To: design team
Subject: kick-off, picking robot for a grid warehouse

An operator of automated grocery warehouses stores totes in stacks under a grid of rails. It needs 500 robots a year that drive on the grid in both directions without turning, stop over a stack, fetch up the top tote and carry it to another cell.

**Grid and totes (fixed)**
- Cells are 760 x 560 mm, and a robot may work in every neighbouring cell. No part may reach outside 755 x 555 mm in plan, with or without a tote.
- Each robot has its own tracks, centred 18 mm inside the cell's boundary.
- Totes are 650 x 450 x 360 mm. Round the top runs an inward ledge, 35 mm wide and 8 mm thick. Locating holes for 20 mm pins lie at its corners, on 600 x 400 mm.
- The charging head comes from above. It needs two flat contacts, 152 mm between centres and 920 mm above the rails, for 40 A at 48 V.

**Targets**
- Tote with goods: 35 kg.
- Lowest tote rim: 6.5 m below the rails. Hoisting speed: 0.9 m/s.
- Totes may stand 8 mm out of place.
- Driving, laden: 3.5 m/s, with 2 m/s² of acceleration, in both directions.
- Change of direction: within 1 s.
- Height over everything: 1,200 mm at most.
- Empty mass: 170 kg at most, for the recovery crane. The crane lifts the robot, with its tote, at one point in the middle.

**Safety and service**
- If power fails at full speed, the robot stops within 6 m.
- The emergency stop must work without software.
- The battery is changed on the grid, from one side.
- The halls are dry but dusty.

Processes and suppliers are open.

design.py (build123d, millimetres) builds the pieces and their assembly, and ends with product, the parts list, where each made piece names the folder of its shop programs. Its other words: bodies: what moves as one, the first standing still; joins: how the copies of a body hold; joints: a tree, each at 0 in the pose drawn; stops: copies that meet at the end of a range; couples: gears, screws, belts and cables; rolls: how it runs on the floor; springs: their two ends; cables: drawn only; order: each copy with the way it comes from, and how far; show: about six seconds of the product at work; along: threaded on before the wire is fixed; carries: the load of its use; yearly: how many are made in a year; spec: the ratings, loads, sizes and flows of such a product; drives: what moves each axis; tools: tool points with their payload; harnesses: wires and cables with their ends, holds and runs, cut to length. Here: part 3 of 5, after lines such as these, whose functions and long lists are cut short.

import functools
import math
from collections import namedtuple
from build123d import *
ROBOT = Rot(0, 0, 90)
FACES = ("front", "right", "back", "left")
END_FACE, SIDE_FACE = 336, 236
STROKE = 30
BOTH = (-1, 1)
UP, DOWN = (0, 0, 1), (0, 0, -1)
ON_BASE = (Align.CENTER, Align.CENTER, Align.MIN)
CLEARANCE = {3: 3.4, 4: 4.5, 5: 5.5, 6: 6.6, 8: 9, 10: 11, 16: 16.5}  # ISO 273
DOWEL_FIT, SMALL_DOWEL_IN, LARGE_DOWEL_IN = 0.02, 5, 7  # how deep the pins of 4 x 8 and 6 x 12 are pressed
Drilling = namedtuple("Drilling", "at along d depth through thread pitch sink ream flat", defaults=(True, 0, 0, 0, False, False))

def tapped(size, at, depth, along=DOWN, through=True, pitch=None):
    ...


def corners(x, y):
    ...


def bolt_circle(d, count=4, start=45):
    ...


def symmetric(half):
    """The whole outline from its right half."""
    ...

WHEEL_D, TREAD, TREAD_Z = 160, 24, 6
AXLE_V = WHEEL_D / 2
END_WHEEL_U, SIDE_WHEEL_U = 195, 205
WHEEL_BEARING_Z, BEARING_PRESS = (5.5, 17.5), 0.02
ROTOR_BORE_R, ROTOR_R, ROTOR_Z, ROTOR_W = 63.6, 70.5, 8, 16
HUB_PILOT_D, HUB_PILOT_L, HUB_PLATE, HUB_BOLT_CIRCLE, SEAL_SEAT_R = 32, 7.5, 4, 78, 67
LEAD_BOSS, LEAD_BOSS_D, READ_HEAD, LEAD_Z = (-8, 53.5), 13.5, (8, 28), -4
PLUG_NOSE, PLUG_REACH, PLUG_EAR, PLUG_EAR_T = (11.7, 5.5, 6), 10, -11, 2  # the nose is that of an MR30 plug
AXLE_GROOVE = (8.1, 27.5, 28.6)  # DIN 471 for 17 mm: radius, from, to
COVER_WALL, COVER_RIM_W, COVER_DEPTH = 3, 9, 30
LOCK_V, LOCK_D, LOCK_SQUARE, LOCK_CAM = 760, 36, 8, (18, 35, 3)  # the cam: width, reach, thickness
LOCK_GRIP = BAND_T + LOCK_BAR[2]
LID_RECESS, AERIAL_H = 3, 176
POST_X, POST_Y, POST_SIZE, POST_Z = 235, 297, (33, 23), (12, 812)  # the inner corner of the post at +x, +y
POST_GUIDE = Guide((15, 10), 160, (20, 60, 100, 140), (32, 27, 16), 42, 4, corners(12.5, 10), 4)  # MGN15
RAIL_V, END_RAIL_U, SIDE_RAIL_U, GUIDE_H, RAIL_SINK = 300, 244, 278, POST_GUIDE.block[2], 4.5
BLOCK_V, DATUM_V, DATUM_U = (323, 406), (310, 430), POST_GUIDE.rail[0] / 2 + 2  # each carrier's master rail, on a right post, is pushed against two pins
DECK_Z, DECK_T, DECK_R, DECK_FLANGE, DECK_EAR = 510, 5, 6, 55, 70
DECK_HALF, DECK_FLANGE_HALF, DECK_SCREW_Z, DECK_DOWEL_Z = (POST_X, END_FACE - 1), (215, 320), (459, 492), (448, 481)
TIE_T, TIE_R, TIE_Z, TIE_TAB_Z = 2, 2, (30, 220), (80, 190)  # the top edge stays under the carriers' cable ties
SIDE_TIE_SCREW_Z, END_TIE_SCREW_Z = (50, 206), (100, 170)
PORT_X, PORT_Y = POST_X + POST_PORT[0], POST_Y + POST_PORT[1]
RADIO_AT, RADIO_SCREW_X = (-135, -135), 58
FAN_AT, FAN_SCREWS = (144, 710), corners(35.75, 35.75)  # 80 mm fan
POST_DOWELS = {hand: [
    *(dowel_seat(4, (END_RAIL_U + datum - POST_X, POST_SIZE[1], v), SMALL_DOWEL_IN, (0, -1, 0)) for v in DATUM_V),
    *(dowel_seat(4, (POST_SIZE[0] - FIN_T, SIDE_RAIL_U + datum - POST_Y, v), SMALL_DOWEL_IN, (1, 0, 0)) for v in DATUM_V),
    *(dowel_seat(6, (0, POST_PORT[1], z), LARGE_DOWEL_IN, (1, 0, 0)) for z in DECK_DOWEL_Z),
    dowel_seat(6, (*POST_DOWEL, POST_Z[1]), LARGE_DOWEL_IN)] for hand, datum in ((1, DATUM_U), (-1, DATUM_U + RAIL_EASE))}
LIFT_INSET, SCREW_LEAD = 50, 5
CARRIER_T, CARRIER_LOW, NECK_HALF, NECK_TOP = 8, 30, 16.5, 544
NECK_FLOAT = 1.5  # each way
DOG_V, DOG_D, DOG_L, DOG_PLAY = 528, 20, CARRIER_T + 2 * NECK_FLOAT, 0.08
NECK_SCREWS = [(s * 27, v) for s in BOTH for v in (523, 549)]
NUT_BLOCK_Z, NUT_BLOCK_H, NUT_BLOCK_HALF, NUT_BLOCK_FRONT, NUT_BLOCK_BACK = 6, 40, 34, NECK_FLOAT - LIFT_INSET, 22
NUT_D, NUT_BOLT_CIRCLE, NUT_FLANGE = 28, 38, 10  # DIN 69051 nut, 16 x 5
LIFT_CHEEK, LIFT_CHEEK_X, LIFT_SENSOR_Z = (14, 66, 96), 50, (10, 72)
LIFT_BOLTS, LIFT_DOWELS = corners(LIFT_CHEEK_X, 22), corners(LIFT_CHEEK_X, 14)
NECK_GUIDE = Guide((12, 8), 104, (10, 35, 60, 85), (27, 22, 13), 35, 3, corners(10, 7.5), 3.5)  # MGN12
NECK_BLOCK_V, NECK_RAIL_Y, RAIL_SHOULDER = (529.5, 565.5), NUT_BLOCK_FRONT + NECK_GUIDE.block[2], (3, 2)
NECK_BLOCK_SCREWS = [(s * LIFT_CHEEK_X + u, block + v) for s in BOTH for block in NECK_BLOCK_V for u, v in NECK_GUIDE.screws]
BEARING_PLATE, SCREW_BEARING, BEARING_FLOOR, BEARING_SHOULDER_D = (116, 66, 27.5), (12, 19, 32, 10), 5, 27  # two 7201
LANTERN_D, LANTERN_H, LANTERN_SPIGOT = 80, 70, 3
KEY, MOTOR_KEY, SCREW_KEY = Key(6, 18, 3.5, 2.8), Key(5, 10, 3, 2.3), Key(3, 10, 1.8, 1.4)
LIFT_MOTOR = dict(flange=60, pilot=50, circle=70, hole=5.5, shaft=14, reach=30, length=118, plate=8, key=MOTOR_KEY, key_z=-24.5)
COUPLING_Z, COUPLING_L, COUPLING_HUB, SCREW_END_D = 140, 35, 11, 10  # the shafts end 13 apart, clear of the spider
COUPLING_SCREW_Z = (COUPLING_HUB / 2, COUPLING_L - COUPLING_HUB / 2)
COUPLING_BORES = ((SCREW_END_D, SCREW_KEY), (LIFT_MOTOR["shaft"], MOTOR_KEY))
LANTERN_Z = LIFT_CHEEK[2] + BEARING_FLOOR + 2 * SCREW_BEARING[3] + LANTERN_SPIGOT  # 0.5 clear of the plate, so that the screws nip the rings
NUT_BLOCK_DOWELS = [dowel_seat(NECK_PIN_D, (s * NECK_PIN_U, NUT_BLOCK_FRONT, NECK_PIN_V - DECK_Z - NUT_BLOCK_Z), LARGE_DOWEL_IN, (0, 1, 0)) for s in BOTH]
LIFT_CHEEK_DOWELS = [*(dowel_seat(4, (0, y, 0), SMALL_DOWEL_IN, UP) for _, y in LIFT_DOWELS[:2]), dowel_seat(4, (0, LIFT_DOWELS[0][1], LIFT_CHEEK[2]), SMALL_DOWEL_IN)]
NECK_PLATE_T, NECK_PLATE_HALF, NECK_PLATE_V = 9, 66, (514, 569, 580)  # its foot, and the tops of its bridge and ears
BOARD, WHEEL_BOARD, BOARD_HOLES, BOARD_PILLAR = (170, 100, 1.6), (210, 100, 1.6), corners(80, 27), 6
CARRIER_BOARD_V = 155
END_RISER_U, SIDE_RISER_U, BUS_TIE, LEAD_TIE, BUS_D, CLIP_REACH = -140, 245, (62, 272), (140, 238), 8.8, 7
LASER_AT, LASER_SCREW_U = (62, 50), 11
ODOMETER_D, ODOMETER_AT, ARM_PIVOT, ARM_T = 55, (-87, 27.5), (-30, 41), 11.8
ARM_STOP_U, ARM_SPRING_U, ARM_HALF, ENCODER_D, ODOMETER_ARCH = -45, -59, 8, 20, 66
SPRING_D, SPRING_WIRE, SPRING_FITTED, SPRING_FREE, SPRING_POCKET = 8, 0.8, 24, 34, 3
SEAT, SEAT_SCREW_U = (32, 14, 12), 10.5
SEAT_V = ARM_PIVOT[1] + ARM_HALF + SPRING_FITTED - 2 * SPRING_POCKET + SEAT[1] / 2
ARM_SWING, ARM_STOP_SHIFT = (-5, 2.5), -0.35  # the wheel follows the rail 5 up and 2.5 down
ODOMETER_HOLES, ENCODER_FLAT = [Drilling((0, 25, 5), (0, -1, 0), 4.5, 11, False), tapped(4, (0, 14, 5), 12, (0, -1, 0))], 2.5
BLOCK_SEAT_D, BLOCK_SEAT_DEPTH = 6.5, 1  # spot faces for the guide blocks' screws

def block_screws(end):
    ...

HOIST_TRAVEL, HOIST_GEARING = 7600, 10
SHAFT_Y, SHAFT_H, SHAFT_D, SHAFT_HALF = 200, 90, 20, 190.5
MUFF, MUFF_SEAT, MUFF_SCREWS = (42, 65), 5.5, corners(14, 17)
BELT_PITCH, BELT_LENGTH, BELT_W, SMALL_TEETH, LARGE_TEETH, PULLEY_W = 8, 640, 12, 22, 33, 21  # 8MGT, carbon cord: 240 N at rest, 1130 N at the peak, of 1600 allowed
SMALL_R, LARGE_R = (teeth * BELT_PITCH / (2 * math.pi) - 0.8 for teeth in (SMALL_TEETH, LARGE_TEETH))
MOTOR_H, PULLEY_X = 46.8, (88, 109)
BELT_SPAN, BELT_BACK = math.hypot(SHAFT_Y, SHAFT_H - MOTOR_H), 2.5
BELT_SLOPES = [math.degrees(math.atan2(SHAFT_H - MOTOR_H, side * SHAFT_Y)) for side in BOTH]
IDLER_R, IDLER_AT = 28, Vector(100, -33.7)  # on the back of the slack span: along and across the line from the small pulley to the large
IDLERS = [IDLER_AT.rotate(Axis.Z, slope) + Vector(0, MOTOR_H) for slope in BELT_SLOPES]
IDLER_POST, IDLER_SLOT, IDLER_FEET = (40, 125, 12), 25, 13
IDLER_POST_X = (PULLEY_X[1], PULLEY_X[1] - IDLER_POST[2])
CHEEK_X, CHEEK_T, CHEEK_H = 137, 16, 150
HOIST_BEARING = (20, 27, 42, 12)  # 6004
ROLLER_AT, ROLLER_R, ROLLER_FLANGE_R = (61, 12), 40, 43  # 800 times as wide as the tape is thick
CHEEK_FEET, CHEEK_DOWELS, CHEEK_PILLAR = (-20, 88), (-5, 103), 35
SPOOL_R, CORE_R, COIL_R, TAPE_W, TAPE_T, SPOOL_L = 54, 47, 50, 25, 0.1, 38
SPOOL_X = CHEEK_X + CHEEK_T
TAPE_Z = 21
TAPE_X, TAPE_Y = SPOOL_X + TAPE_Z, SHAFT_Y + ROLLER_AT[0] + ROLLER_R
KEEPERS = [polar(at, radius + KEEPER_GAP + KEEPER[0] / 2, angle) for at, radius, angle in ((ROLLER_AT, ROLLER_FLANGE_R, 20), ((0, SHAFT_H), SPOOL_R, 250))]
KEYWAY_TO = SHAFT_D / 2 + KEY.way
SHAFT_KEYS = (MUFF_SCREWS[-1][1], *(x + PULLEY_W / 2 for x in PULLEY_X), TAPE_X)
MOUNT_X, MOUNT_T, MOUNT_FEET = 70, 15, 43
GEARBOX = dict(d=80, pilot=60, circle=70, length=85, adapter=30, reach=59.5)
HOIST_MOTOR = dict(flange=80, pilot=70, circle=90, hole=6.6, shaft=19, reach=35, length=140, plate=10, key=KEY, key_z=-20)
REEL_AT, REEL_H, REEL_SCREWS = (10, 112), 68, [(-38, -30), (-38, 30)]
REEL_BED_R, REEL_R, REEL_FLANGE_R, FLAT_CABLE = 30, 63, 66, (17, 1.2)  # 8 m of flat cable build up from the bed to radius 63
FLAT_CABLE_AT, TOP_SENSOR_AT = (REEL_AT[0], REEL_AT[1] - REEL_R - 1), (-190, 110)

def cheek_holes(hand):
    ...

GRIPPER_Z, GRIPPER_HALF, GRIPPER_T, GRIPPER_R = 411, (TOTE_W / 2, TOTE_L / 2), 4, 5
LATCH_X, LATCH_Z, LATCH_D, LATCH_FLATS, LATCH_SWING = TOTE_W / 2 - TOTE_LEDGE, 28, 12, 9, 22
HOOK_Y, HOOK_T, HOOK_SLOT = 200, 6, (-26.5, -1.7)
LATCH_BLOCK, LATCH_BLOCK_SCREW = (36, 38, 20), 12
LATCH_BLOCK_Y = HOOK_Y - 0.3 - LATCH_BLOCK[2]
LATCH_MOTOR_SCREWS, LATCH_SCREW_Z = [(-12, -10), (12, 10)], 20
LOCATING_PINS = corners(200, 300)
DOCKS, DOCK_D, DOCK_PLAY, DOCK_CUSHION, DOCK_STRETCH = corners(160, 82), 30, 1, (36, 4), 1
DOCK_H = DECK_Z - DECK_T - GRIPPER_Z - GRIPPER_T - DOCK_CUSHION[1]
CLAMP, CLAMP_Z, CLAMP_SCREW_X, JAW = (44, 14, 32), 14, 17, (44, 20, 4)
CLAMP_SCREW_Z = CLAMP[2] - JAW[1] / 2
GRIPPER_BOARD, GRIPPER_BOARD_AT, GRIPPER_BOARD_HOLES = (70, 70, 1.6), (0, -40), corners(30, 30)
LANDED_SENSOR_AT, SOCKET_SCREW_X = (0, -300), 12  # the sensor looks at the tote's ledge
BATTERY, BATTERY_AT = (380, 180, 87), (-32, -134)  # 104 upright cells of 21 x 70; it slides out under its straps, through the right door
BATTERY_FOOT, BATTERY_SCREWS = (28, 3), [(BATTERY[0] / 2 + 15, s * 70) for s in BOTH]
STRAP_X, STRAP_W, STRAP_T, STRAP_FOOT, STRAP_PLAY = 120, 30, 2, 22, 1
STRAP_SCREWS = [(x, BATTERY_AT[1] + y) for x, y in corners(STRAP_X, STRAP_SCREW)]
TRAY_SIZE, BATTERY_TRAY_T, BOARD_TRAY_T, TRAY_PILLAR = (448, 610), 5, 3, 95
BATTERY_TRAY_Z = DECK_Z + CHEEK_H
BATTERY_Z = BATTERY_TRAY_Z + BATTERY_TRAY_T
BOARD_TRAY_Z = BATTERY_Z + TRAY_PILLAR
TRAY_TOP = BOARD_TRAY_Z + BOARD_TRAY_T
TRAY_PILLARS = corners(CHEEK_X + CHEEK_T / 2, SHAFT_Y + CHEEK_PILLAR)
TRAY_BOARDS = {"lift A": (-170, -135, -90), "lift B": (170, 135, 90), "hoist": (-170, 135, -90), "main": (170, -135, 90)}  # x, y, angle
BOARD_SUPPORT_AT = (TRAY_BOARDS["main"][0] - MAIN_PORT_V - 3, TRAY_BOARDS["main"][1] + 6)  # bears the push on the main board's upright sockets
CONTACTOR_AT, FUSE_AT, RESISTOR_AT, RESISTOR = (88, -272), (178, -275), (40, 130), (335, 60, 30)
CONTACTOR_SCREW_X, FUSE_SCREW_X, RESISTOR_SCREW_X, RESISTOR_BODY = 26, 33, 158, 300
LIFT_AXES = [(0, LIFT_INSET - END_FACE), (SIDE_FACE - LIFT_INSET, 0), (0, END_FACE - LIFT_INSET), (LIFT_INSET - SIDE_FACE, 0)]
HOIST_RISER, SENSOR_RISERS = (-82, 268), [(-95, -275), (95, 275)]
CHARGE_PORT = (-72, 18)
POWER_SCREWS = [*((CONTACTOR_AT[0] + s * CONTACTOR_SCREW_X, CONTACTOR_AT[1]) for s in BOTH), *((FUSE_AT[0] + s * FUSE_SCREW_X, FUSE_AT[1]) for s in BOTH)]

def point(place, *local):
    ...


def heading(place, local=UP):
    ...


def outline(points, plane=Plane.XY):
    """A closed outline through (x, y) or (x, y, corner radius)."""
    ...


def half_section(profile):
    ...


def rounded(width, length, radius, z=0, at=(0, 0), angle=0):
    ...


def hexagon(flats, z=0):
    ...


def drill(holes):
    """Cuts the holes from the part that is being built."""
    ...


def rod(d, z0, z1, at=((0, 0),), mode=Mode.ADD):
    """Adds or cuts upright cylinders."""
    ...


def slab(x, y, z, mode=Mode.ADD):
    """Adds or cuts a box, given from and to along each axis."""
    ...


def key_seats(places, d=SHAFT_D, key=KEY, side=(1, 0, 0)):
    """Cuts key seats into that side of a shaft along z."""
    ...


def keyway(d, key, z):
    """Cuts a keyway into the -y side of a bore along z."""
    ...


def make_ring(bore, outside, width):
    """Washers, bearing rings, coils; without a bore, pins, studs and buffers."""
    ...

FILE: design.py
def make_servo_case(flange, pilot, circle, hole, shaft, length, plate, **_):
    """Flange face at z = 0, the shaft toward -z, the lead outlets on +y."""
    half = flange / 2
    with BuildPart() as case:
        extrude(rounded(flange, flange, 3), length)
        with Locations(*((x, y, plate) for x, y in corners(half, half))):
            Box(0.36 * flange, 0.36 * flange, length, align=ON_BASE, mode=Mode.SUBTRACT)
        rod(pilot - 0.04, -3, 0)
        slab((-18, 18), (half, half + 8), (length - 34, length - 14))
        rod(hole, 0, plate, bolt_circle(circle), Mode.SUBTRACT)
        rod(shaft + 0.06, -3, length - 10, mode=Mode.SUBTRACT)
        rod(half + 1, 13.9, length / 2 + 0.1, mode=Mode.SUBTRACT)
    return case.part


def make_servo_rotor(flange, shaft, reach, length, key, key_z, **_):
    with BuildPart() as rotor:
        rod(shaft, -reach, length - 11)
        rod(flange / 2, 14, length / 2)
        key_seats([key_z], shaft, key, (0, -1, 0))
    return rotor.part


def make_gearbox_case():
    """Output face at z = 0, the motor's face at -length."""
    length, d = GEARBOX["length"], GEARBOX["d"]
    with BuildPart() as case:
        rod(d, -length, 0)
        extrude(rounded(d + 2, d + 2, 4, -length), GEARBOX["adapter"])
        rod(GEARBOX["pilot"] - 0.04, 0, 3)
        rod(HOIST_MOTOR["pilot"], -length, 4 - length, mode=Mode.SUBTRACT)
        rod(36.06, -length, -10, mode=Mode.SUBTRACT)
        rod(25.06, -10, 3, mode=Mode.SUBTRACT)
        rod(6, -12, 0, bolt_circle(GEARBOX["circle"]), Mode.SUBTRACT)
        rod(6, -length, 12 - length, bolt_circle(HOIST_MOTOR["circle"]), Mode.SUBTRACT)
        drill([Drilling((0, -d / 2 - 1, 18 - length), (0, 1, 0), 8, 26)])  # for the key that tightens the input hub
    return case.part


def make_gearbox_input():
    start = -GEARBOX["length"]
    with BuildPart() as hub:
        rod(36, start + 6, -40.1)
        rod(HOIST_MOTOR["shaft"], start + 6, start + 37, mode=Mode.SUBTRACT)
        keyway(HOIST_MOTOR["shaft"], KEY, (start + 6, start + 37))
        drill([tapped(4, (0, -18, start + 18), 12, (0, 1, 0))])
    return hub.part


def make_gearbox_output():
    shoulder = PULLEY_X[0] - MOUNT_X
    with BuildPart() as shaft:
        rod(36, -40, -10.05)
        rod(25, -10.05, shoulder)
        rod(SHAFT_D, shoulder, GEARBOX["reach"])
        key_seats([x - MOUNT_X + PULLEY_W / 2 for x in PULLEY_X])
        rod(8, GEARBOX["reach"] - 18, GEARBOX["reach"], mode=Mode.SUBTRACT)
    return shaft.part


def make_pulley(teeth, radius):
    with BuildPart() as pulley:
        with BuildSketch():
            Circle(radius)
            with PolarLocations(radius - 1, teeth):
                Circle(2.5, mode=Mode.SUBTRACT)
        extrude(amount=PULLEY_W)
        if teeth == SMALL_TEETH:  # its flanges guide the belt, which slides onto the large pulley from the side
            for z in (0, PULLEY_W - 2):
                rod(2 * radius + 6, z, z + 2)
        rod(SHAFT_D + 0.02, 0, PULLEY_W, mode=Mode.SUBTRACT)
        slab((0, KEYWAY_TO), (-KEY.size / 2, KEY.size / 2), (0, PULLEY_W), Mode.SUBTRACT)
        if teeth == LARGE_TEETH:
            drill([tapped(4, (radius, 0, PULLEY_W / 2), radius - 11, (-1, 0, 0))])
    return pulley.part


def make_belt():
    """The small pulley's axis is at the origin; the teeth are left off"""
    centres = [Vector(), IDLER_AT, Vector(BELT_SPAN, 0)]
    crowns = [Vector(-1, 0), Vector(0, -1), Vector(1, 0)]
    with BuildPart() as belt:
        with BuildSketch():
            for grow, mode in ((BELT_BACK - 0.02, Mode.ADD), (0.02, Mode.SUBTRACT)):
                radii = [SMALL_R + grow, grow - BELT_BACK - IDLER_R, LARGE_R + grow]  # negative where the belt bends backward
                spans = [centres[k] - centres[k - 1] for k in range(3)]
                normals = [span.normalized().rotate(Axis.Z, -math.degrees(math.acos((radii[k - 1] - radii[k]) / span.length))) for k, span in enumerate(spans)]
                with BuildLine():
                    for k, (centre, radius) in enumerate(zip(centres, radii)):
                        Line(centres[k - 1] + normals[k] * radii[k - 1], centre + normals[k] * radius)
                        ThreePointArc(*(centre + way * radius for way in (normals[k], crowns[k], normals[(k + 1) % 3])))
                make_face(mode=mode)
        extrude(amount=BELT_W, dir=UP)
    return belt.part


def make_idler_hub():
    with BuildPart() as hub:
        add(make_ring(8.1, 18, PULLEY_W))
        with Locations((0, 0, 6)):
            add(make_ring(18, 26, PULLEY_W - 12))
    return hub.part


def make_idler():
    with BuildPart() as idler:
        rod(2 * IDLER_R, 2, PULLEY_W - 2)
        rod(18.1, 0, PULLEY_W, mode=Mode.SUBTRACT)
        rod(26.06, 5.95, PULLEY_W - 5.95, mode=Mode.SUBTRACT)
    return idler.part


def make_reel_stand():
    with BuildPart() as stand:
        slab((-48, -18), (-40, 40), (0, 4))
        slab((-22, -18), (-22, 22), (0, REEL_H))
        with Locations(Plane.YZ):
            rod(50, -48, -18, [(0, REEL_H)])  # slip ring
            rod(12, -18, 34, [(0, REEL_H)])
            rod(18, 32.1, 35, [(0, REEL_H)])
        rod(5.5, 0, 4, REEL_SCREWS, Mode.SUBTRACT)
    return stand.part


def make_reel_drum():
    with BuildPart() as drum:
        revolve(half_section([(6.03, -17.9), (15, -17.9), (15, -12), (REEL_FLANGE_R, -12), (REEL_FLANGE_R, -9), (REEL_BED_R, -9), (REEL_BED_R, 9),
                              (REEL_FLANGE_R, 9), (REEL_FLANGE_R, 12), (55, 12), (55, 32, 3), (6.03, 32)]), Axis.Z)  # the spring's case is on its outer side
    return drum.part


def make_cable_socket():
    with BuildPart() as socket:
        extrude(rounded(36, 16, 3), 18)
        extrude(rounded(22, 8, 2, 18), 14)
        rod(4, 0, 10, [(s * SOCKET_SCREW_X, 0) for s in BOTH], Mode.SUBTRACT)
    return socket.part


def make_latch_motor():
    """Stands on z = 0 with its hollow output along y and its motor toward -x."""
    height = LATCH_Z - GRIPPER_T
    with BuildPart() as motor:
        extrude(rounded(40, 30, 3), 56)
        with Locations(Plane.YZ):
            rod(28, -88, -20, [(0, 41)])
        with Locations(Plane.XZ):
            rod(18.06, -15, 15, [(0, height)], Mode.SUBTRACT)
        rod(4, 0, 10, LATCH_MOTOR_SCREWS, Mode.SUBTRACT)
    return motor.part


def make_latch_output():
    with BuildPart() as sleeve:
        revolve(half_section([(6.01, -17), (11, -17), (11, -15.05), (9, -15.05), (9, 15.05), (13, 15.05), (13, 25), (6.01, 25)]), Axis.Z)
        drill([tapped(4, (-13, 0, LATCH_SCREW_Z), 9, (1, 0, 0))])
    return sleeve.part


def make_barrel_sensor():
    """M8 x 1; it looks toward -z from z = 0."""
    with BuildPart() as sensor:
        rod(8, 0, 28)
        rod(6, 28, 32)
    return sensor.part


def make_cell_laser():
    with BuildPart() as laser:
        extrude(rounded(32, 20, 2), 12)
        rod(3.4, 0, 12, [(s * LASER_SCREW_U, 0) for s in BOTH], Mode.SUBTRACT)
    return laser.part


def make_measuring_encoder():
    with BuildPart() as encoder:
        rod(ENCODER_D - 0.04, 0.5, ARM_T)
        rod(ENCODER_D + 5, ARM_T, 17)
        rod(6.04, 3, 17, mode=Mode.SUBTRACT)
        rod(12, 5, 8, mode=Mode.SUBTRACT)
    return encoder.part


def make_encoder_shaft():
    with BuildPart() as shaft:
        rod(5.98, 3.5, 28)
        slab((-3, 3), (ENCODER_FLAT, 3), (18, 28), Mode.SUBTRACT)
        rod(11.5, 5.05, 7.95)
    return shaft.part


def make_battery():
    """Its foot and handle are at the +x end."""
    length, width, height = BATTERY
    end = length / 2
    with BuildPart() as pack:
        extrude(outline(symmetric([(width / 2, 0), (width / 2, height, 4)]), Plane.YZ), end, both=True)
        chamfer(pack.faces().sort_by(Axis.X)[0].edges(), 3)
        slab((end, end + BATTERY_FOOT[0]), (-width / 2, width / 2), (0, BATTERY_FOOT[1]))
        rod(CLEARANCE[6], 0, BATTERY_FOOT[1], BATTERY_SCREWS, Mode.SUBTRACT)
        with BuildSketch(Plane.XY.offset(height - 16)):
            with Locations((end, 0)):
                RectangleRounded(70, 96, 12)
                RectangleRounded(54, 80, 4, mode=Mode.SUBTRACT)
        extrude(amount=10)
    return pack.part


def make_edge_clip():
    """Pushed onto the edge of a plate, which lies at y > 0."""
    with BuildPart() as clip:
        slab((-6, 6), (-4, 11), (-2, BATTERY_TRAY_T + 2))
        rod(BUS_D + 4, -2, BATTERY_TRAY_T + 2, [(0, -CLIP_REACH)])
        rod(BUS_D, -2, BATTERY_TRAY_T + 2, [(0, -CLIP_REACH)], Mode.SUBTRACT)
        slab((-6, 6), (0, 11), (0, BATTERY_TRAY_T), Mode.SUBTRACT)
    return clip.part


def make_contactor():
    with BuildPart() as contactor:
        extrude(rounded(64, 24, 8), 4)
        rod(40, 0, 44)
        rod(5, 44, 53, [(0, -10), (0, 10)])
        rod(4.5, 0, 4, [(s * CONTACTOR_SCREW_X, 0) for s in BOTH], Mode.SUBTRACT)
    return contactor.part


def make_fuse():
    with BuildPart() as fuse:
        extrude(rounded(78, 24, 4), 4)
        extrude(rounded(52, 24, 4), 16)
        slab((-7, 7), (-6, 6), (16, 23))
        rod(5, 16, 26, [(-15, 0), (15, 0)])
        rod(4.5, 0, 4, [(s * FUSE_SCREW_X, 0) for s in BOTH], Mode.SUBTRACT)
    return fuse.part


def make_braking_resistor():
    length, width, height = RESISTOR
    with BuildPart() as resistor:
        Box(length, width, 3, align=ON_BASE)
        Box(RESISTOR_BODY, width, height, align=ON_BASE)
        for y in range(-20, 21, 10):
            slab((-length, length), (y - 1.5, y + 1.5), (height - 3, height), Mode.SUBTRACT)
        rod(CLEARANCE[5], 0, 3, [(s * RESISTOR_SCREW_X, 0) for s in BOTH], Mode.SUBTRACT)
    return resistor.part


def make_radio():
    with BuildPart() as radio:
        extrude(rounded(128, 40, 4), 4)
        extrude(rounded(100, 70, 5), 28)
        rod(4.5, 0, 4, [(s * RADIO_SCREW_X, 0) for s in BOTH], Mode.SUBTRACT)
    return radio.part


def make_fan():
    with BuildPart() as fan:
        extrude(rounded(80, 80, 4), 25)
        rod(76, 0, 25, mode=Mode.SUBTRACT)
        rod(32, 0, 23)
        for angle in (45, 135):
            Box(80, 4, 2, rotation=(0, 0, angle), align=ON_BASE)
        with Locations((0, 0, 13)):
            with PolarLocations(24, 7):
                Box(23, 20, 1.2, rotation=(45, 0, 0))
        rod(4.5, 0, 25, FAN_SCREWS, Mode.SUBTRACT)
    return fan.part


def make_isolator():
    with BuildPart() as isolator:
        revolve(half_section([(0, -28), (22, -28), (22, 0), (36, 0), (36, 8, 2), (26, 14), (24, 18), (0, 18)]), Axis.Z)
        extrude(outline(symmetric([(27, 14), (24, 42, 7)]), Plane.YZ), 10, both=True)
        rod(6, -40, -28, [(-11, 0), (11, 0)])
        rod(4, 0, 9, [(-28, 0), (28, 0)], Mode.SUBTRACT)
    return isolator.part


def make_stop_button():
    with BuildPart() as button:
        revolve(half_section([(0, -30), (10, -30), (10, -14), (11, -14), (11, 0), (16, 0), (16, 7), (11, 9), (11, 17), (17, 18), (17, 28, 4), (0, 30)]), Axis.Z)
    return button.part


def make_reset_button():
    with BuildPart() as button:
        revolve(half_section([(0, -20), (6, -20), (6, 0), (10, 0), (10, 5), (6, 7), (6, 12, 2), (0, 12)]), Axis.Z)
    return button.part


def make_lamp():
    with BuildPart() as lamp:
        revolve(half_section([(0, -16), (11, -16), (11, 0), (28, 0), (28, 7), (26.5, 7), (26.5, 33, 24), (0, 33)]), Axis.Z)
    return lamp.part


def make_aerial():
    with BuildPart() as aerial:
        revolve(half_section([(0, 8), (3.175, 8), (3.175, 0), (6.5, 0), (6.5, 20), (5.5, 23), (5.5, 95), (3.5, 135), (3, AERIAL_H, 2), (0, AERIAL_H)]), Axis.Z)
        with Locations(Plane.XZ):
            rod(16, -6, 6, [(0, 18)])  # its knuckle
    return aerial.part


def make_aerial_socket():
    with BuildPart() as socket:
        extrude(hexagon(16), 4)
        rod(9, 4, 10)
        rod(6.35, 10, 17)  # SMA, 1/4-36
        rod(12, -12, 0)
    return socket.part


def make_service_plug():
    with BuildPart() as plug:
        revolve(half_section([(0, -6), (8, -6), (9.4, -3.6), (9.4, -COVER_WALL - 0.1), (8.9, -COVER_WALL - 0.1), (8.9, 0), (11, 0), (10, 1.5), (5, 1.5), (4, 0.5), (0, 0.5)]), Axis.Z)
    return plug.part


def make_band_lock():
    end = 0.1 - LOCK_GRIP
    with BuildPart() as lock:
        revolve(half_section([(6.03, end), (11, end), (11, 0), (LOCK_D / 2, 0), (LOCK_D / 2, 8), (LOCK_D / 2 - 3, 12), (7.5, 12), (7.5, 2), (6.03, 2)]), Axis.Z)
    return lock.part


def make_lock_spindle():
    half, tail = LOCK_SQUARE / 2, 0.2 - LOCK_GRIP - LOCK_CAM[2]
    with BuildPart() as spindle:
        rod(12, -LOCK_GRIP, 2)
        rod(14.8, 2, 4)
        slab((-3.5, 3.5), (-3.5, 3.5), (4, 11))
        slab((-half, half), (-half, half), (tail, 0))
        rod(5, tail, tail + 9, mode=Mode.SUBTRACT)
    return spindle.part


def make_lock_cam():
    width, reach, thickness = LOCK_CAM
    with BuildPart() as cam:
        extrude(rounded(width, reach + width / 2, 6, at=(0, (reach - width / 2) / 2)), thickness)
        chamfer(cam.faces().sort_by(Axis.Z)[-1].edges(), 1)
        Box(LOCK_SQUARE, LOCK_SQUARE, thickness, align=ON_BASE, mode=Mode.SUBTRACT)
    return cam.part


# ================================================================ where each copy lies, in the order of assembly
PLACES, BODIES, JOINS, ORDER, JOINTS, COUPLES, DRIVES, STOPS, SPRINGS = {}, {"frame": []}, [], [], [], [], [], [], []
FLIP = Rot(180, 0, 0)
ALONG_X = Plane.YZ.location


def copy(piece, place, body="frame"):
    PLACES.setdefault(piece, []).append(ROBOT * place)
    BODIES.setdefault(body, []).append(f"{piece}-{len(PLACES[piece])}")
    return BODIES[body][-1]


def put(steps, names, way, travel=60):
    steps.append({"put": list(names), "from": heading(ROBOT, way), "travel": travel} if steps else {"put": list(names)})
    return names


def fit(steps, piece, place, body="frame", way=UP, travel=60):
    """One copy, which comes from that way in its own coordinates."""
    return put(steps, [copy(piece, place, body)], heading(place, way), travel)[0]


def fit_all(steps, piece, places, body="frame", travel=None):
    """Like copies that come along their own z, such as the screws of one joint."""
    travel = travel or int(piece.rpartition("x")[2]) + 4
    return put(steps, [copy(piece, place, body) for place in places], heading(places[0]), travel)


def fit_group(steps, name, inner, way, travel):
    steps.append({"group": name, "steps": inner})
    steps.append({"put": ["@" + name], "from": heading(ROBOT, way), "travel": travel})


def spots(place, points, z=0, flip=False):
    return [place * Pos(x, y, z) * (FLIP if flip else Pos()) for x, y in points]


def fit_bearing(steps, kind, place, inner_body, outer_body, way=UP):
    return put(steps, [copy(f"{kind} bearing inner", place, inner_body), copy(f"{kind} bearing outer", place, outer_body)], heading(place, way), 40)


def hinge(name, on, place, axis=UP, **more):
    JOINTS.append({"name": name, "type": "hinge", "on": on, "moves": name, "at": point(ROBOT * place, 0, 0, 0), "axis": heading(ROBOT * place, axis), **more})


def face(k):
    return Rot(0, 0, 90 * k) * Pos(0, -(SIDE_FACE if k % 2 else END_FACE), 0) * Rot(90, 0, 0)


def raised(k):
    return 0 if k % 2 else STROKE


def on_carrier(k):
    return face(k) * Pos(0, raised(k), 0)


def on_wheel(k, side):
    return on_carrier(k) * Pos(side * (SIDE_WHEEL_U if k % 2 else END_WHEEL_U), AXLE_V, CARRIER_T)


def on_lift(k):
    return Pos(*LIFT_AXES[k], DECK_Z) * Rot(0, 0, 90 * k)


def on_hoist_motor():
    return Pos(MOUNT_X - GEARBOX["length"], 0, DECK_Z + MOTOR_H) * ALONG_X * Rot(0, 0, 90) * FLIP


def on_riser(k):
    """The edge of the battery tray, where that carrier's cable comes up."""
    return Rot(0, 0, 90 * k) * Pos(SIDE_RISER_U if k % 2 else END_RISER_U, -TRAY_SIZE[1 - k % 2] / 2, BATTERY_TRAY_Z)


def sensor_side(k):
    return 1 if k % 2 else -1


def on_tray(board):
    x, y, angle = TRAY_BOARDS[board]
    return Pos(x, y, TRAY_TOP) * Rot(0, 0, angle)


def fit_board(steps, piece, place, holes, body="frame"):
    fit_all(steps, f"Pillar M3x{BOARD_PILLAR}", spots(place, holes), body)
    board = fit(steps, piece, place * Pos(0, 0, BOARD_PILLAR), body)
    fit_all(steps, "Button screw M3x6", spots(place, holes, BOARD_PILLAR + BOARD[2]), body)
    return board


def fit_sheet(steps, piece, place, *nuts):
    """A sheet with its self-clinching nuts, those of one side together."""
    sheet = fit(steps, piece, place)
    JOINS.extend([nut, sheet, "press"] for places in nuts for nut in fit_all(steps, "Clinch nut", places, travel=10))
    return sheet


def fit_dowels(steps, host, place, seats, hand=1, body="frame"):
    """Presses a pin into each seat of the host; hand -1 for a mirrored host."""
    for seat in seats:
        piece, depth = ("Dowel 4x8", SMALL_DOWEL_IN) if seat.d < 5 else ("Dowel 6x12", LARGE_DOWEL_IN)
        at, along = (Vector(hand * p[0], *p[1:]) for p in (seat.at, seat.along))
        JOINS.append([fit(steps, piece, place * Plane(at + along * depth, z_dir=-along).location, body, travel=12), host, "press"])


def on_key_seat(shaft, d, key, z):
    """The floor of a key seat in the shaft's -y side."""
    return shaft * Pos(0, key.seat - d / 2, z) * Rot(90, 0, 90)


def fit_servo(steps, name, piece, place, size, key, body):
    held = []
    servo = put(held, [copy(piece, place), copy(f"{piece} rotor", place, body)], UP)
    fit(held, key, on_key_seat(place, size["shaft"], size["key"], size["key_z"]), body, travel=15)
    fit_group(steps, f"{name} servo", held, heading(place), 60)
    return servo


def fit_guide(steps, piece, guide, base, rail, blocks, body, way):
    fit(steps, f"{piece} rail", base * Pos(0, rail, 0))
    fit_all(steps, "Cap screw M3x12", spots(base, [(0, rail + v) for v in guide.holes], guide.rail[1] - RAIL_SINK))
    for v in blocks:
        fit(steps, f"{piece} block", base * Pos(0, v, 0), body, way, guide.length + 10)


def build_frame():
    fit(ORDER, "Deck", Pos(0, 0, DECK_Z))
    for x, y in corners(1, 1):
        steps, place = [], Pos(x * POST_X, y * POST_Y, 0) * Rot(0, 0, 90 - 90 * y)
        post = fit(steps, "Post right" if x == y else "Post left", place)
        fit_dowels(steps, post, place, POST_DOWELS[x * y], x * y)
        for k, side in ((1 + y, -x * y), (2 - x, x * y)):
            base = face(k) * (Pos(side * SIDE_RAIL_U, 0, CARRIER_T + GUIDE_H) * Rot(0, 180, 0) if k % 2 else Pos(side * END_RAIL_U, 0, -GUIDE_H))
            fit_guide(steps, "Guide", POST_GUIDE, base, RAIL_V, [v + raised(k) for v in BLOCK_V[::-1]], f"{FACES[k]} carrier", (0, -1, 0))
        fit_group(ORDER, post.lower(), steps, (x, 0, 0), 60)
        fit_all(ORDER, "Button screw M6x16", [Pos(x * (POST_X - DECK_T), y * PORT_Y, z) * Rot(0, -90 * x, 0) for z in DECK_SCREW_Z])


def build_idler(name, side, pulley_x):
    """Gives the roller. The front post stands outside its belt and the back one inside; both screws are tightened from the right door."""
    post_x, idler, steps = IDLER_POST_X[side > 0], IDLERS[side > 0], []
    axis = Pos(0, idler.X, DECK_Z + idler.Y) * ALONG_X
    washer = post_x + IDLER_POST[2] if side < 0 else post_x - 1.6
    fit(steps, "Idler post", Pos(post_x, idler.X, DECK_Z) * ALONG_X)
    _, roller = put(steps, [copy("Idler hub", axis * Pos(0, 0, pulley_x)), copy("Idler", axis * Pos(0, 0, pulley_x), f"{name} idler")], (side, 0, 0), 30)
    fit(steps, "Washer M8", axis * Pos(0, 0, washer), way=(0, 0, -side))
    fit(steps, "Cap screw M8x45", axis * Pos(0, 0, max(washer + 1.6, pulley_x + PULLEY_W)))
    fit(steps, "Nut M8", axis * Pos(0, 0, min(washer, pulley_x)) * FLIP, travel=20)
    fit_group(ORDER, f"{name} tensioner", steps, UP, 200)
    fit_all(ORDER, "Cap screw M6x16", spots(Pos(post_x + IDLER_POST[2] / 2, idler.X, DECK_Z - DECK_T), [(0, s * IDLER_FEET) for s in BOTH], flip=True))
    hinge(f"{name} idler", "frame", axis * Pos(0, 0, pulley_x), DOWN)
    return roller


def build_hoist():
    paid_out_r = math.sqrt(COIL_R ** 2 - HOIST_TRAVEL * TAPE_T / math.pi)
    turns = 360 * (COIL_R - paid_out_r) / TAPE_T
    axis = Pos(0, 0, DECK_Z + MOTOR_H) * ALONG_X
    on_key = lambda shaft, x: shaft * Pos(SHAFT_D / 2 - KEY.seat, 0, x) * Rot(0, 90, 0)
    steps, mount = [], Pos(MOUNT_X, 0, DECK_Z) * ALONG_X
    gearbox, motor = axis * Pos(0, 0, MOUNT_X) * Rot(0, 0, -90), on_hoist_motor()
    _, sun, output = put(steps, [copy("Gearbox case", gearbox), copy("Gearbox input", gearbox, "hoist rotor"), copy("Gearbox output", axis * Pos(0, 0, MOUNT_X), "gearbox output")], UP)
    servo = fit_servo(steps, "hoist", "Hoist motor", motor, HOIST_MOTOR, "Key", "hoist rotor")
    fit_all(steps, "Cap screw M6x20", spots(motor, bolt_circle(HOIST_MOTOR["circle"]), HOIST_MOTOR["plate"]))
    fit(steps, "Set screw M4x5", on_key_seat(motor, HOIST_MOTOR["shaft"], KEY, -18) * Pos(0, 0, KEY.size + 5), "hoist rotor")  # bears on the key
    fit(steps, "Gearbox mount", mount, travel=70)
    fit_all(steps, "Countersunk screw M6x25", spots(axis, bolt_circle(GEARBOX["circle"]), MOUNT_X + MOUNT_T))
    fit_all(steps, "Key", [on_key(axis, x + PULLEY_W / 2) for x in PULLEY_X], "gearbox output", 20)
    small = [fit(steps, "Small pulley", axis * Pos(0, 0, x), "gearbox output") for x in PULLEY_X]
    fit(steps, "Shaft washer", axis * Pos(0, 0, PULLEY_X[1] + PULLEY_W), "gearbox output")
    fit(steps, "Button screw M8x16", axis * Pos(0, 0, PULLEY_X[1] + PULLEY_W + 2), "gearbox output")
    fit_group(ORDER, "hoist drive", steps, UP, 400)
    fit_all(ORDER, "Cap screw M8x20", spots(Pos(MOUNT_X + MOUNT_T / 2, 0, DECK_Z - DECK_T), [(0, s * MOUNT_FEET) for s in BOTH], flip=True))
    large, idlers = [], []
    for side, name, body, pulley_x in ((-1, "front", "hoist", PULLEY_X[0]), (1, "back", "back shaft", PULLEY_X[1])):
        shaft, halves = Pos(0, side * SHAFT_Y, DECK_Z + SHAFT_H) * ALONG_X * Rot(0, 0, 90), []
        for out, corner in zip(BOTH, (f"{name} left", f"{name} right")):
            cheek = Pos(out * CHEEK_X, side * SHAFT_Y, DECK_Z) * Rot(0, 0, 90 - 90 * out) * ALONG_X
            half = shaft * Rot(90 - 90 * out, 0, 0)
            end, roller = half * Pos(0, 0, SPOOL_X), cheek * Pos(out * side * ROLLER_AT[0], ROLLER_AT[1], CHEEK_T)
            steps, held = [], []
            halves.append(fit(steps, "Hoist half shaft", half, body))
            plate = fit(held, "Hoist cheek right" if out == side else "Hoist cheek left", cheek)
            rings = fit_bearing(held, "Hoist", end * Pos(0, 0, -HOIST_BEARING[3]), body, "frame")
            JOINS.extend([[rings[1], plate, "press"], [rings[0], halves[-1], "press"]])
            fit_dowels(held, plate, cheek, cheek_holes(out * side)[2])
            JOINS.extend([pin, plate, "press"] for pin in fit_all(held, "Keeper pin", spots(cheek, [(out * side * x, y) for x, y in KEEPERS]), travel=30))
            fit(held, "Tape roller", roller, f"{corner} roller")
            fit(held, "Roller screw", roller)
            hinge(f"{corner} roller", "frame", roller, (0, 0, -out * side))
            fit_group(steps, f"{corner} cheek", held, (out, 0, 0), 70)
            fit(steps, "Spool spacer", end, body)
            fit(steps, "Key", on_key(end, TAPE_Z), body, travel=20)
            spool = fit(steps, "Spool", end, body)
            fit(steps, "Shaft washer", end * Pos(0, 0, SPOOL_L), body)
            fit(steps, "Button screw M8x16", end * Pos(0, 0, SPOOL_L + 2), body)
            fit(steps, "Countersunk screw M4x10", end * Pos(CORE_R - 0.32, 0, TAPE_Z) * Rot(0, 90, 0), body, travel=20)  # holds the tape's end
            tape = copy("Tape", end * Pos(0, 0, TAPE_Z - TAPE_W / 2), body)
            steps.append({"put": [tape], "in_place": "wound"})
            JOINS.append([tape, spool, "linked"])
            if out > 0:
                fit(steps, "Key", on_key(shaft, pulley_x + PULLEY_W / 2), body)
                large.append(fit(steps, "Large pulley", shaft * Pos(0, 0, pulley_x), body, DOWN, 140))
                fit(steps, "Set screw M4x8", on_key(shaft, pulley_x + PULLEY_W / 2) * Pos(0, 0, KEY.size + 8), body)
            fit_group(ORDER, f"{corner} winch", steps, UP, 400)
            fit_all(ORDER, "Cap screw M8x20", spots(Pos(out * (CHEEK_X + CHEEK_T / 2), 0, DECK_Z - DECK_T), [(0, side * (SHAFT_Y + y)) for y in CHEEK_FEET], flip=True))
        idler = build_idler(name, side, pulley_x)
        belt = copy("Belt", axis * Pos(0, 0, pulley_x + (PULLEY_W - BELT_W) / 2) * Rot(0, 0, BELT_SLOPES[side > 0]))
        ORDER.append({"put": [belt], "in_place": "threaded"})
        idlers.append({"follows": f"{name} idler", "drive": "gearbox output", "between": [idler, small[side > 0]], "belt": belt, "crossed": True})
        fit_all(ORDER, "Key", [on_key(shaft, out * SHAFT_KEYS[0]) for out in BOTH], body, 20)
        cap = fit(ORDER, "Muff cap", shaft, body, (1, 0, 0), 40)
        fit(ORDER, "Muff base", shaft, body, (-1, 0, 0), 40)
        fit_all(ORDER, "Cap screw M6x16", spots(shaft * ALONG_X, MUFF_SCREWS, MUFF_SEAT), body)
        JOINS.extend([cap, half, "clamp"] for half in halves)
        hinge(body, "frame", shaft, DOWN, **({"range": [0, round(turns)]} if side < 0 else {}))
    hinge("gearbox output", "frame", axis, DOWN)
    hinge("hoist rotor", "frame", axis, DOWN)
    JOINTS.append({"name": "drop", "type": "cord", "on": "frame", "moves": "gripper", "at": (0, 0, DECK_Z + ROLLER_AT[1]), "axis": DOWN, "range": [0, HOIST_TRAVEL]})
    COUPLES.extend([
        {"follows": "gearbox output", "drive": "hoist", "between": [small[0], large[0]], "belt": "Belt-1"},
        {"follows": "back shaft", "drive": "gearbox output", "between": [large[1], small[1]], "belt": "Belt-2"}, *idlers,
        {"follows": "hoist rotor", "drive": "gearbox output", "ratio": HOIST_GEARING, "between": [sun, output], "unit": True},
        {"follows": "drop", "drive": "hoist", "ratio": HOIST_TRAVEL / round(turns), "drum": "Tape-1"}])  # the mean of a coil that shrinks from radius 50 to 47.5
    STOPS.append({"joint": "hoist", "at": 0, "between": ["Dock cushion-1", "Deck-1"]})
    DRIVES.append({"joint": "hoist", "by": servo, "rated": 33, "peak": 95, "speed": 1200, "brake": True})  # 2.39 N m x 15, less losses
    reel = Pos(*REEL_AT, DECK_Z)
    drum = reel * Pos(0, 0, REEL_H) * ALONG_X
    put(ORDER, [copy("Reel stand", reel), copy("Reel drum", drum, "cable reel"), copy("Reel cable", drum * Pos(0, 0, -FLAT_CABLE[0] / 2), "cable reel")], UP, 400)
    fit_all(ORDER, "Button screw M5x10", spots(reel, REEL_SCREWS, 4))
    hinge("cable reel", "frame", drum)
    fit(ORDER, "Light sensor", Pos(*TOP_SENSOR_AT, DECK_Z - 20))
    fit(ORDER, "Sensor nut", Pos(*TOP_SENSOR_AT, DECK_Z))

def build_lift(k):
    name, base = FACES[k], on_lift(k)
    slide, spin, steps = f"{name} carrier", f"{name} screw", []
    block = base * Pos(0, 0, NUT_BLOCK_Z + raised(k))
    nut, top = block * Pos(0, 0, NUT_BLOCK_H), base * Pos(0, 0, LANTERN_Z + LANTERN_H)
    holder = fit(steps, "Nut block", block, slide)
    fit_dowels(steps, holder, block, NUT_BLOCK_DOWELS, body=slide)
    lower = fit(steps, "Lower buffer", block * Pos(0, -28, -NUT_BLOCK_Z), slide, DOWN)
    upper = fit(steps, "Upper buffer", nut * Pos(25, -25, 0), slide)
    JOINS.extend([[lower, holder, "glue"], [upper, holder, "glue"]])
    pair = put(steps, [copy("Ball screw", base, spin), copy("Ball nut", nut, slide)], UP, 90)
    fit_all(steps, "Cap screw M5x20", spots(nut, bolt_circle(NUT_BOLT_CIRCLE), NUT_FLANGE), slide)  # tightened last, with the slide on its rails and lowered
    housing, seat = [], LIFT_CHEEK[2] + BEARING_FLOOR
    plate = fit(housing, "Bearing plate", base * Pos(0, 0, LIFT_CHEEK[2]))
    for row in (0, 1):
        fit_bearing(housing, "Screw", base * Pos(0, 0, seat + row * SCREW_BEARING[3]), spin, "frame")
    fit_group(steps, f"{name} thrust bearing", housing, UP, 70)
    for above in (0, 6):  # the second nut locks the first
        fit(steps, "Thin nut M12", base * Pos(0, 0, seat + 2 * SCREW_BEARING[3] + above), spin)
    seats = [on_key_seat(base, d, key, COUPLING_Z + z) for (d, key), z in zip(COUPLING_BORES, COUPLING_SCREW_Z)]
    fit(steps, "Screw key", seats[0], spin, travel=15)
    fit(steps, "Lantern", base * Pos(0, 0, LANTERN_Z))
    fit(steps, "Coupling", base * Pos(0, 0, COUPLING_Z), spin)
    servo = fit_servo(steps, f"{name} lift", "Lift motor", top, LIFT_MOTOR, "Motor key", spin)
    fit_all(steps, "Cap screw M5x90", spots(top, bolt_circle(LIFT_MOTOR["circle"]), LIFT_MOTOR["plate"]))
    for place, (_, key), length in zip(seats, COUPLING_BORES, (8, 5)):
        fit(steps, f"Set screw M4x{length}", place * Pos(0, 0, key.size + length), spin, travel=45)
    for side in BOTH:
        place, held = base * Pos(side * LIFT_CHEEK_X, 0, 0), []
        cheek = fit(held, "Lift cheek", place)
        fit_dowels(held, cheek, place, LIFT_CHEEK_DOWELS)
        fit_guide(held, "Neck", NECK_GUIDE, place * Pos(0, NECK_RAIL_Y, 0) * Rot(90, 0, 0), 0, [v - DECK_Z + raised(k) for v in NECK_BLOCK_V], slide, (0, 1, 0))
        fit_group(ORDER, cheek.lower(), held, UP, 320)
    fit_group(ORDER, f"{name} lift unit", steps, UP, 400)
    fit_all(ORDER, "Cap screw M6x140", spots(base, LIFT_BOLTS, LIFT_CHEEK[2] + BEARING_PLATE[2]))
    neck = on_carrier(k) * Pos(0, 0, -NECK_FLOAT)
    fit(ORDER, "Neck plate", neck, slide)
    for screw, places in (("Button screw M3x12", NECK_BLOCK_SCREWS), ("Cap screw M6x20", NECK_SCREWS)):
        fit_all(ORDER, screw, spots(neck, places, NECK_PLATE_T), slide)
    fit_all(ORDER, "Lock nut M6", spots(base, LIFT_BOLTS, -DECK_T, True), travel=20)  # tightened once the slide has run down and set the second cheek
    sensors = [base * Pos(0, 0, z) * Rot(0, 90 * sensor_side(k), 0) for z in LIFT_SENSOR_Z]
    fit_all(ORDER, "End sensor", [p * Pos(0, 0, NUT_BLOCK_HALF + 1) for p in sensors], travel=25)
    fit_all(ORDER, "Sensor nut", [p * Pos(0, 0, LIFT_CHEEK_X + 4) for p in sensors], travel=20)
    JOINTS.append({"name": f"{name} lift", "type": "slide", "on": "frame", "moves": slide, "at": point(ROBOT * nut, 0, 0, 0), "axis": UP, "range": [-raised(k), STROKE - raised(k)]})
    hinge(spin, "frame", base)
    COUPLES.append({"follows": spin, "drive": f"{name} lift", "ratio": -360 / SCREW_LEAD, "between": pair, "unit": True})
    DRIVES.append({"joint": f"{name} lift", "by": servo, "rated": 1430, "peak": 4300, "speed": 250, "brake": True})  # 1.27 N m on a lead of 5, less losses
    STOPS.extend([{"joint": f"{name} lift", "at": -raised(k), "between": [lower, "Deck-1"]}, {"joint": f"{name} lift", "at": STROKE - raised(k), "between": [upper, plate]}])


def build_wheel(outer, k, side):
    at, fixed, name, steps, turning = on_wheel(k, side), f"{FACES[k]} carrier", wheel_name(k, side), [], []
    hub = fit(steps, "Stator hub", at, fixed)
    axle = fit(steps, "Axle", at, fixed, DOWN)
    head = fit(steps, "Read head", at * Pos(*READ_HEAD, -7.5), fixed, DOWN)
    stator = fit(steps, "Hub stator", at, fixed)
    fit(steps, "Motor plug", at * Pos(*LEAD_BOSS, 0), fixed, DOWN)
    fit(steps, "Button screw M3x6", at * Pos(LEAD_BOSS[0], LEAD_BOSS[1] + PLUG_EAR, -PLUG_EAR_T) * FLIP, fixed, travel=20)
    seal = fit(steps, "Wheel seal", at * Pos(0, 0, 1), fixed)
    shell = fit(turning, "Wheel shell", at, name)
    tyre = copy("Tyre", at, name)
    turning.append({"put": [tyre], "in_place": "poured"})  # injected over the shell in its mould
    rotor = fit(turning, "Hub rotor", at * Pos(0, 0, ROTOR_Z), name, DOWN)
    ring = fit(turning, "Encoder ring", at * Pos(0, 0, 6), name, DOWN)
    for z, way in zip(WHEEL_BEARING_Z, (DOWN, UP)):
        rings = fit_bearing(turning, "Wheel", at * Pos(0, 0, z), fixed, name, way)
        JOINS.append([rings[1], shell, "press"])
    fit_group(steps, f"{name} rotor", turning, heading(at), 50)
    clip = fit(steps, "Circlip", at * Pos(0, 0, AXLE_GROOVE[1] + 0.05), fixed)
    cap = fit(steps, "Hub cap", at, name)
    JOINS.extend([[axle, hub, "press"], [head, hub, "glue"], [stator, hub, "glue"], [seal, hub, "press"], [tyre, shell, "overmould"],
                  [rotor, shell, "glue"], [ring, shell, "glue"], [clip, axle, "snap"], [cap, shell, "snap"]])
    fit_group(outer, f"{name} unit", steps, heading(at), 50)
    fit_all(outer, "Countersunk screw M5x16", spots(at, bolt_circle(HUB_BOLT_CIRCLE), -CARRIER_T, True), fixed)
    hinge(name, fixed, at * Pos(0, 0, TREAD_Z + TREAD / 2), UP if k > 1 else DOWN)
    DRIVES.append({"joint": name, "by": [stator, rotor], "rated": 8, "peak": 20, "speed": 2870, "brake": False})
    return [name, tyre]


def wheel_name(k, side):
    return f"{FACES[k]} wheel {1 if side < 0 else 2}"


def build_odometer(steps, k):
    at, fixed, arm, wheel = on_carrier(k) * Pos(0, 0, CARRIER_T), f"{FACES[k]} carrier", f"{FACES[k]} measuring arm", f"{FACES[k]} measuring wheel"
    pivot, centre, held = at * Pos(*ARM_PIVOT, 0.1), at * Pos(*ODOMETER_AT, 0.1), []
    pin = fit(steps, "Stop pin", at * Pos(ARM_STOP_U, ARM_PIVOT[1], -CARRIER_T), fixed)
    lever = fit(held, "Measuring arm", pivot, arm)
    encoder, shaft = put(held, [copy("Measuring encoder", centre, arm), copy("Encoder shaft", centre, wheel)], heading(at))
    disc = fit(held, "Measuring wheel", centre * Pos(0, 0, 18), wheel)
    fit(held, "Set screw M4x8", centre * Pos(0, ENCODER_FLAT + 8, 23) * Rot(-90, 0, 0), wheel)
    tread = fit(held, "Measuring tread", centre * Pos(0, 0, 18.5), wheel)
    fit_group(steps, f"{FACES[k]} odometer", held, heading(at), 50)
    fit(steps, "Arm screw", at * Pos(*ARM_PIVOT, 0), fixed)
    foot = at * Pos(ARM_SPRING_U, ARM_PIVOT[1] + ARM_HALF - SPRING_POCKET, 6.05) * Rot(-90, 0, 0)
    spring = fit(steps, "Arm spring", foot, fixed, travel=15)
    fit(steps, "Spring seat", at * Pos(ARM_SPRING_U, SEAT_V, 0), fixed, (0, 1, 0), 15)
    fit_all(steps, "Button screw M4x20", spots(at, [(ARM_SPRING_U + s * SEAT_SCREW_U, SEAT_V) for s in BOTH], SEAT[2]), fixed)
    JOINS.extend([[pin, steps[0]["put"][0], "press"], [encoder, lever, "glue"], [tread, disc, "glue"]])
    hinge(arm, fixed, pivot, range=list(ARM_SWING), **({} if raised(k) else {"after": {f"{FACES[k]} lift": STROKE}}))
    hinge(wheel, arm, centre * Pos(0, 0, 23))
    STOPS.append({"joint": arm, "at": ARM_SWING[1], "between": [lever, pin]})
    SPRINGS.append({"copy": spring, "from": [arm, point(ROBOT * foot, 0, 0, 0)], "to": [fixed, point(ROBOT * foot, 0, 0, SPRING_FITTED)]})
    return [wheel, tread]


def build_carrier(k):
    """Gives the wheels' joints and tyres."""
    at, body, steps = on_carrier(k), f"{FACES[k]} carrier", []
    fit(steps, "Side carrier" if k % 2 else "End carrier", at, body)
    wheels = [build_wheel(steps, k, side) for side in BOTH]
    if k < 2:
        wheels.append(build_odometer(steps, k))
    fit(steps, "Cell laser", at * Pos(*LASER_AT, CARRIER_T), body)
    fit_all(steps, "Button screw M3x20", spots(at, [(LASER_AT[0] + s * LASER_SCREW_U, LASER_AT[1]) for s in BOTH], CARRIER_T + 12), body)
    fit_board(steps, "Wheel board", at * Pos(0, CARRIER_BOARD_V, CARRIER_T), BOARD_HOLES, body)
    fit_group(ORDER, f"{FACES[k]} wheel set", steps, *((DOWN, 600) if k % 2 else (heading(at), 100)))
    dog = at * Pos(0, DOG_V, -NECK_FLOAT)
    fit(ORDER, "Lift dog", dog, body)
    holes = block_screws(end=not k % 2)
    fit_all(ORDER, "Button screw M3x10", spots(at, holes, BLOCK_SEAT_DEPTH, True) if k % 2 else spots(at, holes, CARRIER_T - BLOCK_SEAT_DEPTH), body)
    fit(ORDER, "Button screw M6x30", dog * Pos(0, 0, DOG_L), body)
    return wheels


def build_ties():
    for k in (0, 2, 1, 3):
        at = face(k) * Pos(0, 0, -1)
        if k % 2:
            fit(ORDER, "Side tie", at * Pos(0, 0, -TIE_T), way=DOWN)
            fit_all(ORDER, "Button screw M5x10", spots(at, [(s * PORT_Y, z) for s in BOTH for z in SIDE_TIE_SCREW_Z], -TIE_T, True))
        else:
            fit(ORDER, "End tie", at, way=(0, -1, 0), travel=260)
            for side in BOTH:
                fit_all(ORDER, "Button screw M5x10", [at * Pos(side * (POST_X - TIE_T), z, PORT_Y - DECK_HALF[1]) * Rot(0, -90 * side, 0) for z in END_TIE_SCREW_Z])


def build_gripper():
    at, body, steps = Pos(0, 0, GRIPPER_Z), "gripper", []
    plate = fit(steps, "Gripper plate", at, body)
    for name, turn in (("right latch", Pos()), ("left latch", Rot(0, 0, 180))):
        base, held = at * turn * Pos(LATCH_X, 0, 0), []
        shaft = base * Pos(0, 0, LATCH_Z) * Rot(90, 0, 0)
        motor = put(held, [copy("Latch motor", base * Pos(0, 0, GRIPPER_T), body), copy("Latch output", shaft, name)], UP)
        fit(held, "Latch shaft", shaft, name, travel=260)
        fit(held, "Set screw M4x8", shaft * Pos(-LATCH_FLATS / 2 - 8, 0, LATCH_SCREW_Z) * Rot(0, -90, 0), name)
        for side in BOTH:
            way, end = (0, 0, side), shaft * Rot(90 - 90 * side, 0, 0) * Pos(0, 0, HOOK_Y + HOOK_T)
            fit(held, "Latch bearing", shaft * Pos(0, GRIPPER_T - LATCH_Z, side * (LATCH_BLOCK_Y + LATCH_BLOCK[2] / 2) - LATCH_BLOCK[2] / 2), body, way)
            hook = fit(held, "Hook", shaft * Pos(0, 0, side * (HOOK_Y + HOOK_T / 2) - HOOK_T / 2), name, way)
            fit(held, "Hook washer", end, name)
            fit(held, "Button screw M5x10", end * Pos(0, 0, 1.2), name)
        steps.append({"group": name + " unit", "steps": held})
        steps.append({"put": [f"@{name} unit"], "path": [heading(ROBOT * base, (-14, 0, 0)), [0, 0, 80]]})
        feet = [(a * LATCH_BLOCK_SCREW, b * (LATCH_BLOCK_Y + LATCH_BLOCK[2] / 2)) for a, b in corners(1, 1)]
        fit_all(steps, "Countersunk screw M4x16", spots(base, feet, flip=True), body)
        fit_all(steps, "Countersunk screw M4x10", spots(base, LATCH_MOTOR_SCREWS, flip=True), body)
        hinge(name, body, shaft, DOWN, range=[0, LATCH_SWING])
        STOPS.append({"joint": name, "at": 0, "between": [hook, plate]})
        DRIVES.append({"joint": name, "by": motor, "rated": 3, "peak": 7, "speed": 120, "brake": True})
    fit_all(steps, "Locating pin", spots(at, LOCATING_PINS), body, 40)
    steps[-1]["from"] = DOWN
    fit_all(steps, "Button screw M6x16", spots(at, LOCATING_PINS, GRIPPER_T), body)
    posts = fit_all(steps, "Docking post", spots(at, DOCKS, GRIPPER_T), body, 40)
    JOINS.extend([*pair, "press"] for pair in zip(fit_all(steps, "Dock cushion", spots(at, DOCKS, GRIPPER_T + DOCK_H), body, 40), posts))
    fit_all(steps, "Button screw M6x25", spots(at, DOCKS, flip=True), body)
    for a, b in corners(1, 1):  # each clamp is levelled on its screw, which the nut then locks to the plate
        post = at * Pos(a * TAPE_X, b * (TAPE_Y - CLAMP[1] / 2), 0) * Rot(0, 0, 90 - 90 * b)
        jaw = post * Pos(0, CLAMP[1] / 2, CLAMP_Z + CLAMP_SCREW_Z) * Rot(-90, 0, 0)
        fit(steps, "Button screw M6x30", post * FLIP, body)
        fit(steps, "Nut M6", post * Pos(0, 0, GRIPPER_T), body)
        fit(steps, "Tape clamp", post * Pos(0, 0, CLAMP_Z), body)
        fit(steps, "Clamp jaw", jaw, body, (0, -1, 0), 30)
        fit_all(steps, "Button screw M4x12", spots(jaw, [(s * CLAMP_SCREW_X, 0) for s in BOTH], JAW[2]), body)
    fit(steps, "Cable socket", at * Pos(*FLAT_CABLE_AT, GRIPPER_T), body)
    fit_all(steps, "Countersunk screw M4x10", spots(at * Pos(*FLAT_CABLE_AT, 0), [(s * SOCKET_SCREW_X, 0) for s in BOTH], flip=True), body)
    fit(steps, "Light sensor", at * Pos(*LANDED_SENSOR_AT, 0), body)
    fit(steps, "Sensor nut", at * Pos(*LANDED_SENSOR_AT, GRIPPER_T), body)
    fit_board(steps, "Gripper board", at * Pos(*GRIPPER_BOARD_AT, GRIPPER_T), GRIPPER_BOARD_HOLES, body)
    fit_group(ORDER, "gripper unit", steps, DOWN, 500)


def build_electrics():
    tray = fit(ORDER, "Battery tray", Pos(0, 0, BATTERY_TRAY_Z), travel=200)
    JOINS.extend([fit(ORDER, "Edge clip", on_riser(k), way=(0, -1, 0), travel=20), tray, "clamp"] for k in range(4))
    JOINS.extend([ring, tray, "snap"] for ring in fit_all(ORDER, "Thick grommet", spots(Pos(), [HOIST_RISER, *SENSOR_RISERS], BATTERY_TRAY_Z), travel=20))
    fit_all(ORDER, f"Pillar M8x{TRAY_PILLAR}", spots(Pos(), TRAY_PILLARS, BATTERY_Z))
    fit_all(ORDER, "Battery strap", [Pos(s * STRAP_X, BATTERY_AT[1], BATTERY_Z) * Rot(0, 0, 90) for s in BOTH], travel=200)
    fit_all(ORDER, "Button screw M5x10", spots(Pos(), STRAP_SCREWS, BATTERY_Z + STRAP_T))
    fit(ORDER, "Braking resistor", Pos(*RESISTOR_AT, BATTERY_Z), travel=200)
    fit_all(ORDER, "Button screw M5x10", spots(Pos(*RESISTOR_AT, BATTERY_Z), [(s * RESISTOR_SCREW_X, 0) for s in BOTH], 3))
    steps = []
    tray = fit_sheet(steps, "Board tray", Pos(0, 0, BOARD_TRAY_Z), spots(Pos(), POWER_SCREWS, BOARD_TRAY_Z, True))
    JOINS.extend([ring, tray, "snap"] for ring in fit_all(steps, "Thin grommet", spots(Pos(), [HOIST_RISER, CHARGE_PORT], BOARD_TRAY_Z), travel=20))
    fit_group(ORDER, "upper tray", steps, UP, 100)
    fit_all(ORDER, "Button screw M8x16", spots(Pos(), TRAY_PILLARS, TRAY_TOP))
    fit(ORDER, "Board support", Pos(*BOARD_SUPPORT_AT, TRAY_TOP))
    for name in TRAY_BOARDS:
        fit_board(ORDER, "Main board" if name == "main" else "Drive board", on_tray(name), BOARD_HOLES)
    for piece, at in (("Contactor", CONTACTOR_AT), ("Fuse", FUSE_AT)):
        fit(ORDER, piece, Pos(*at, TRAY_TOP))
    fit_all(ORDER, "Button screw M4x10", spots(Pos(), POWER_SCREWS, TRAY_TOP + 4))


def fit_aerial(steps, at, wall):
    fit(steps, "Aerial socket", at)
    fit(steps, "Thin nut M12", at * Pos(0, 0, -wall) * FLIP, travel=20)
    fit(steps, "Aerial", at * Pos(0, 0, 10))
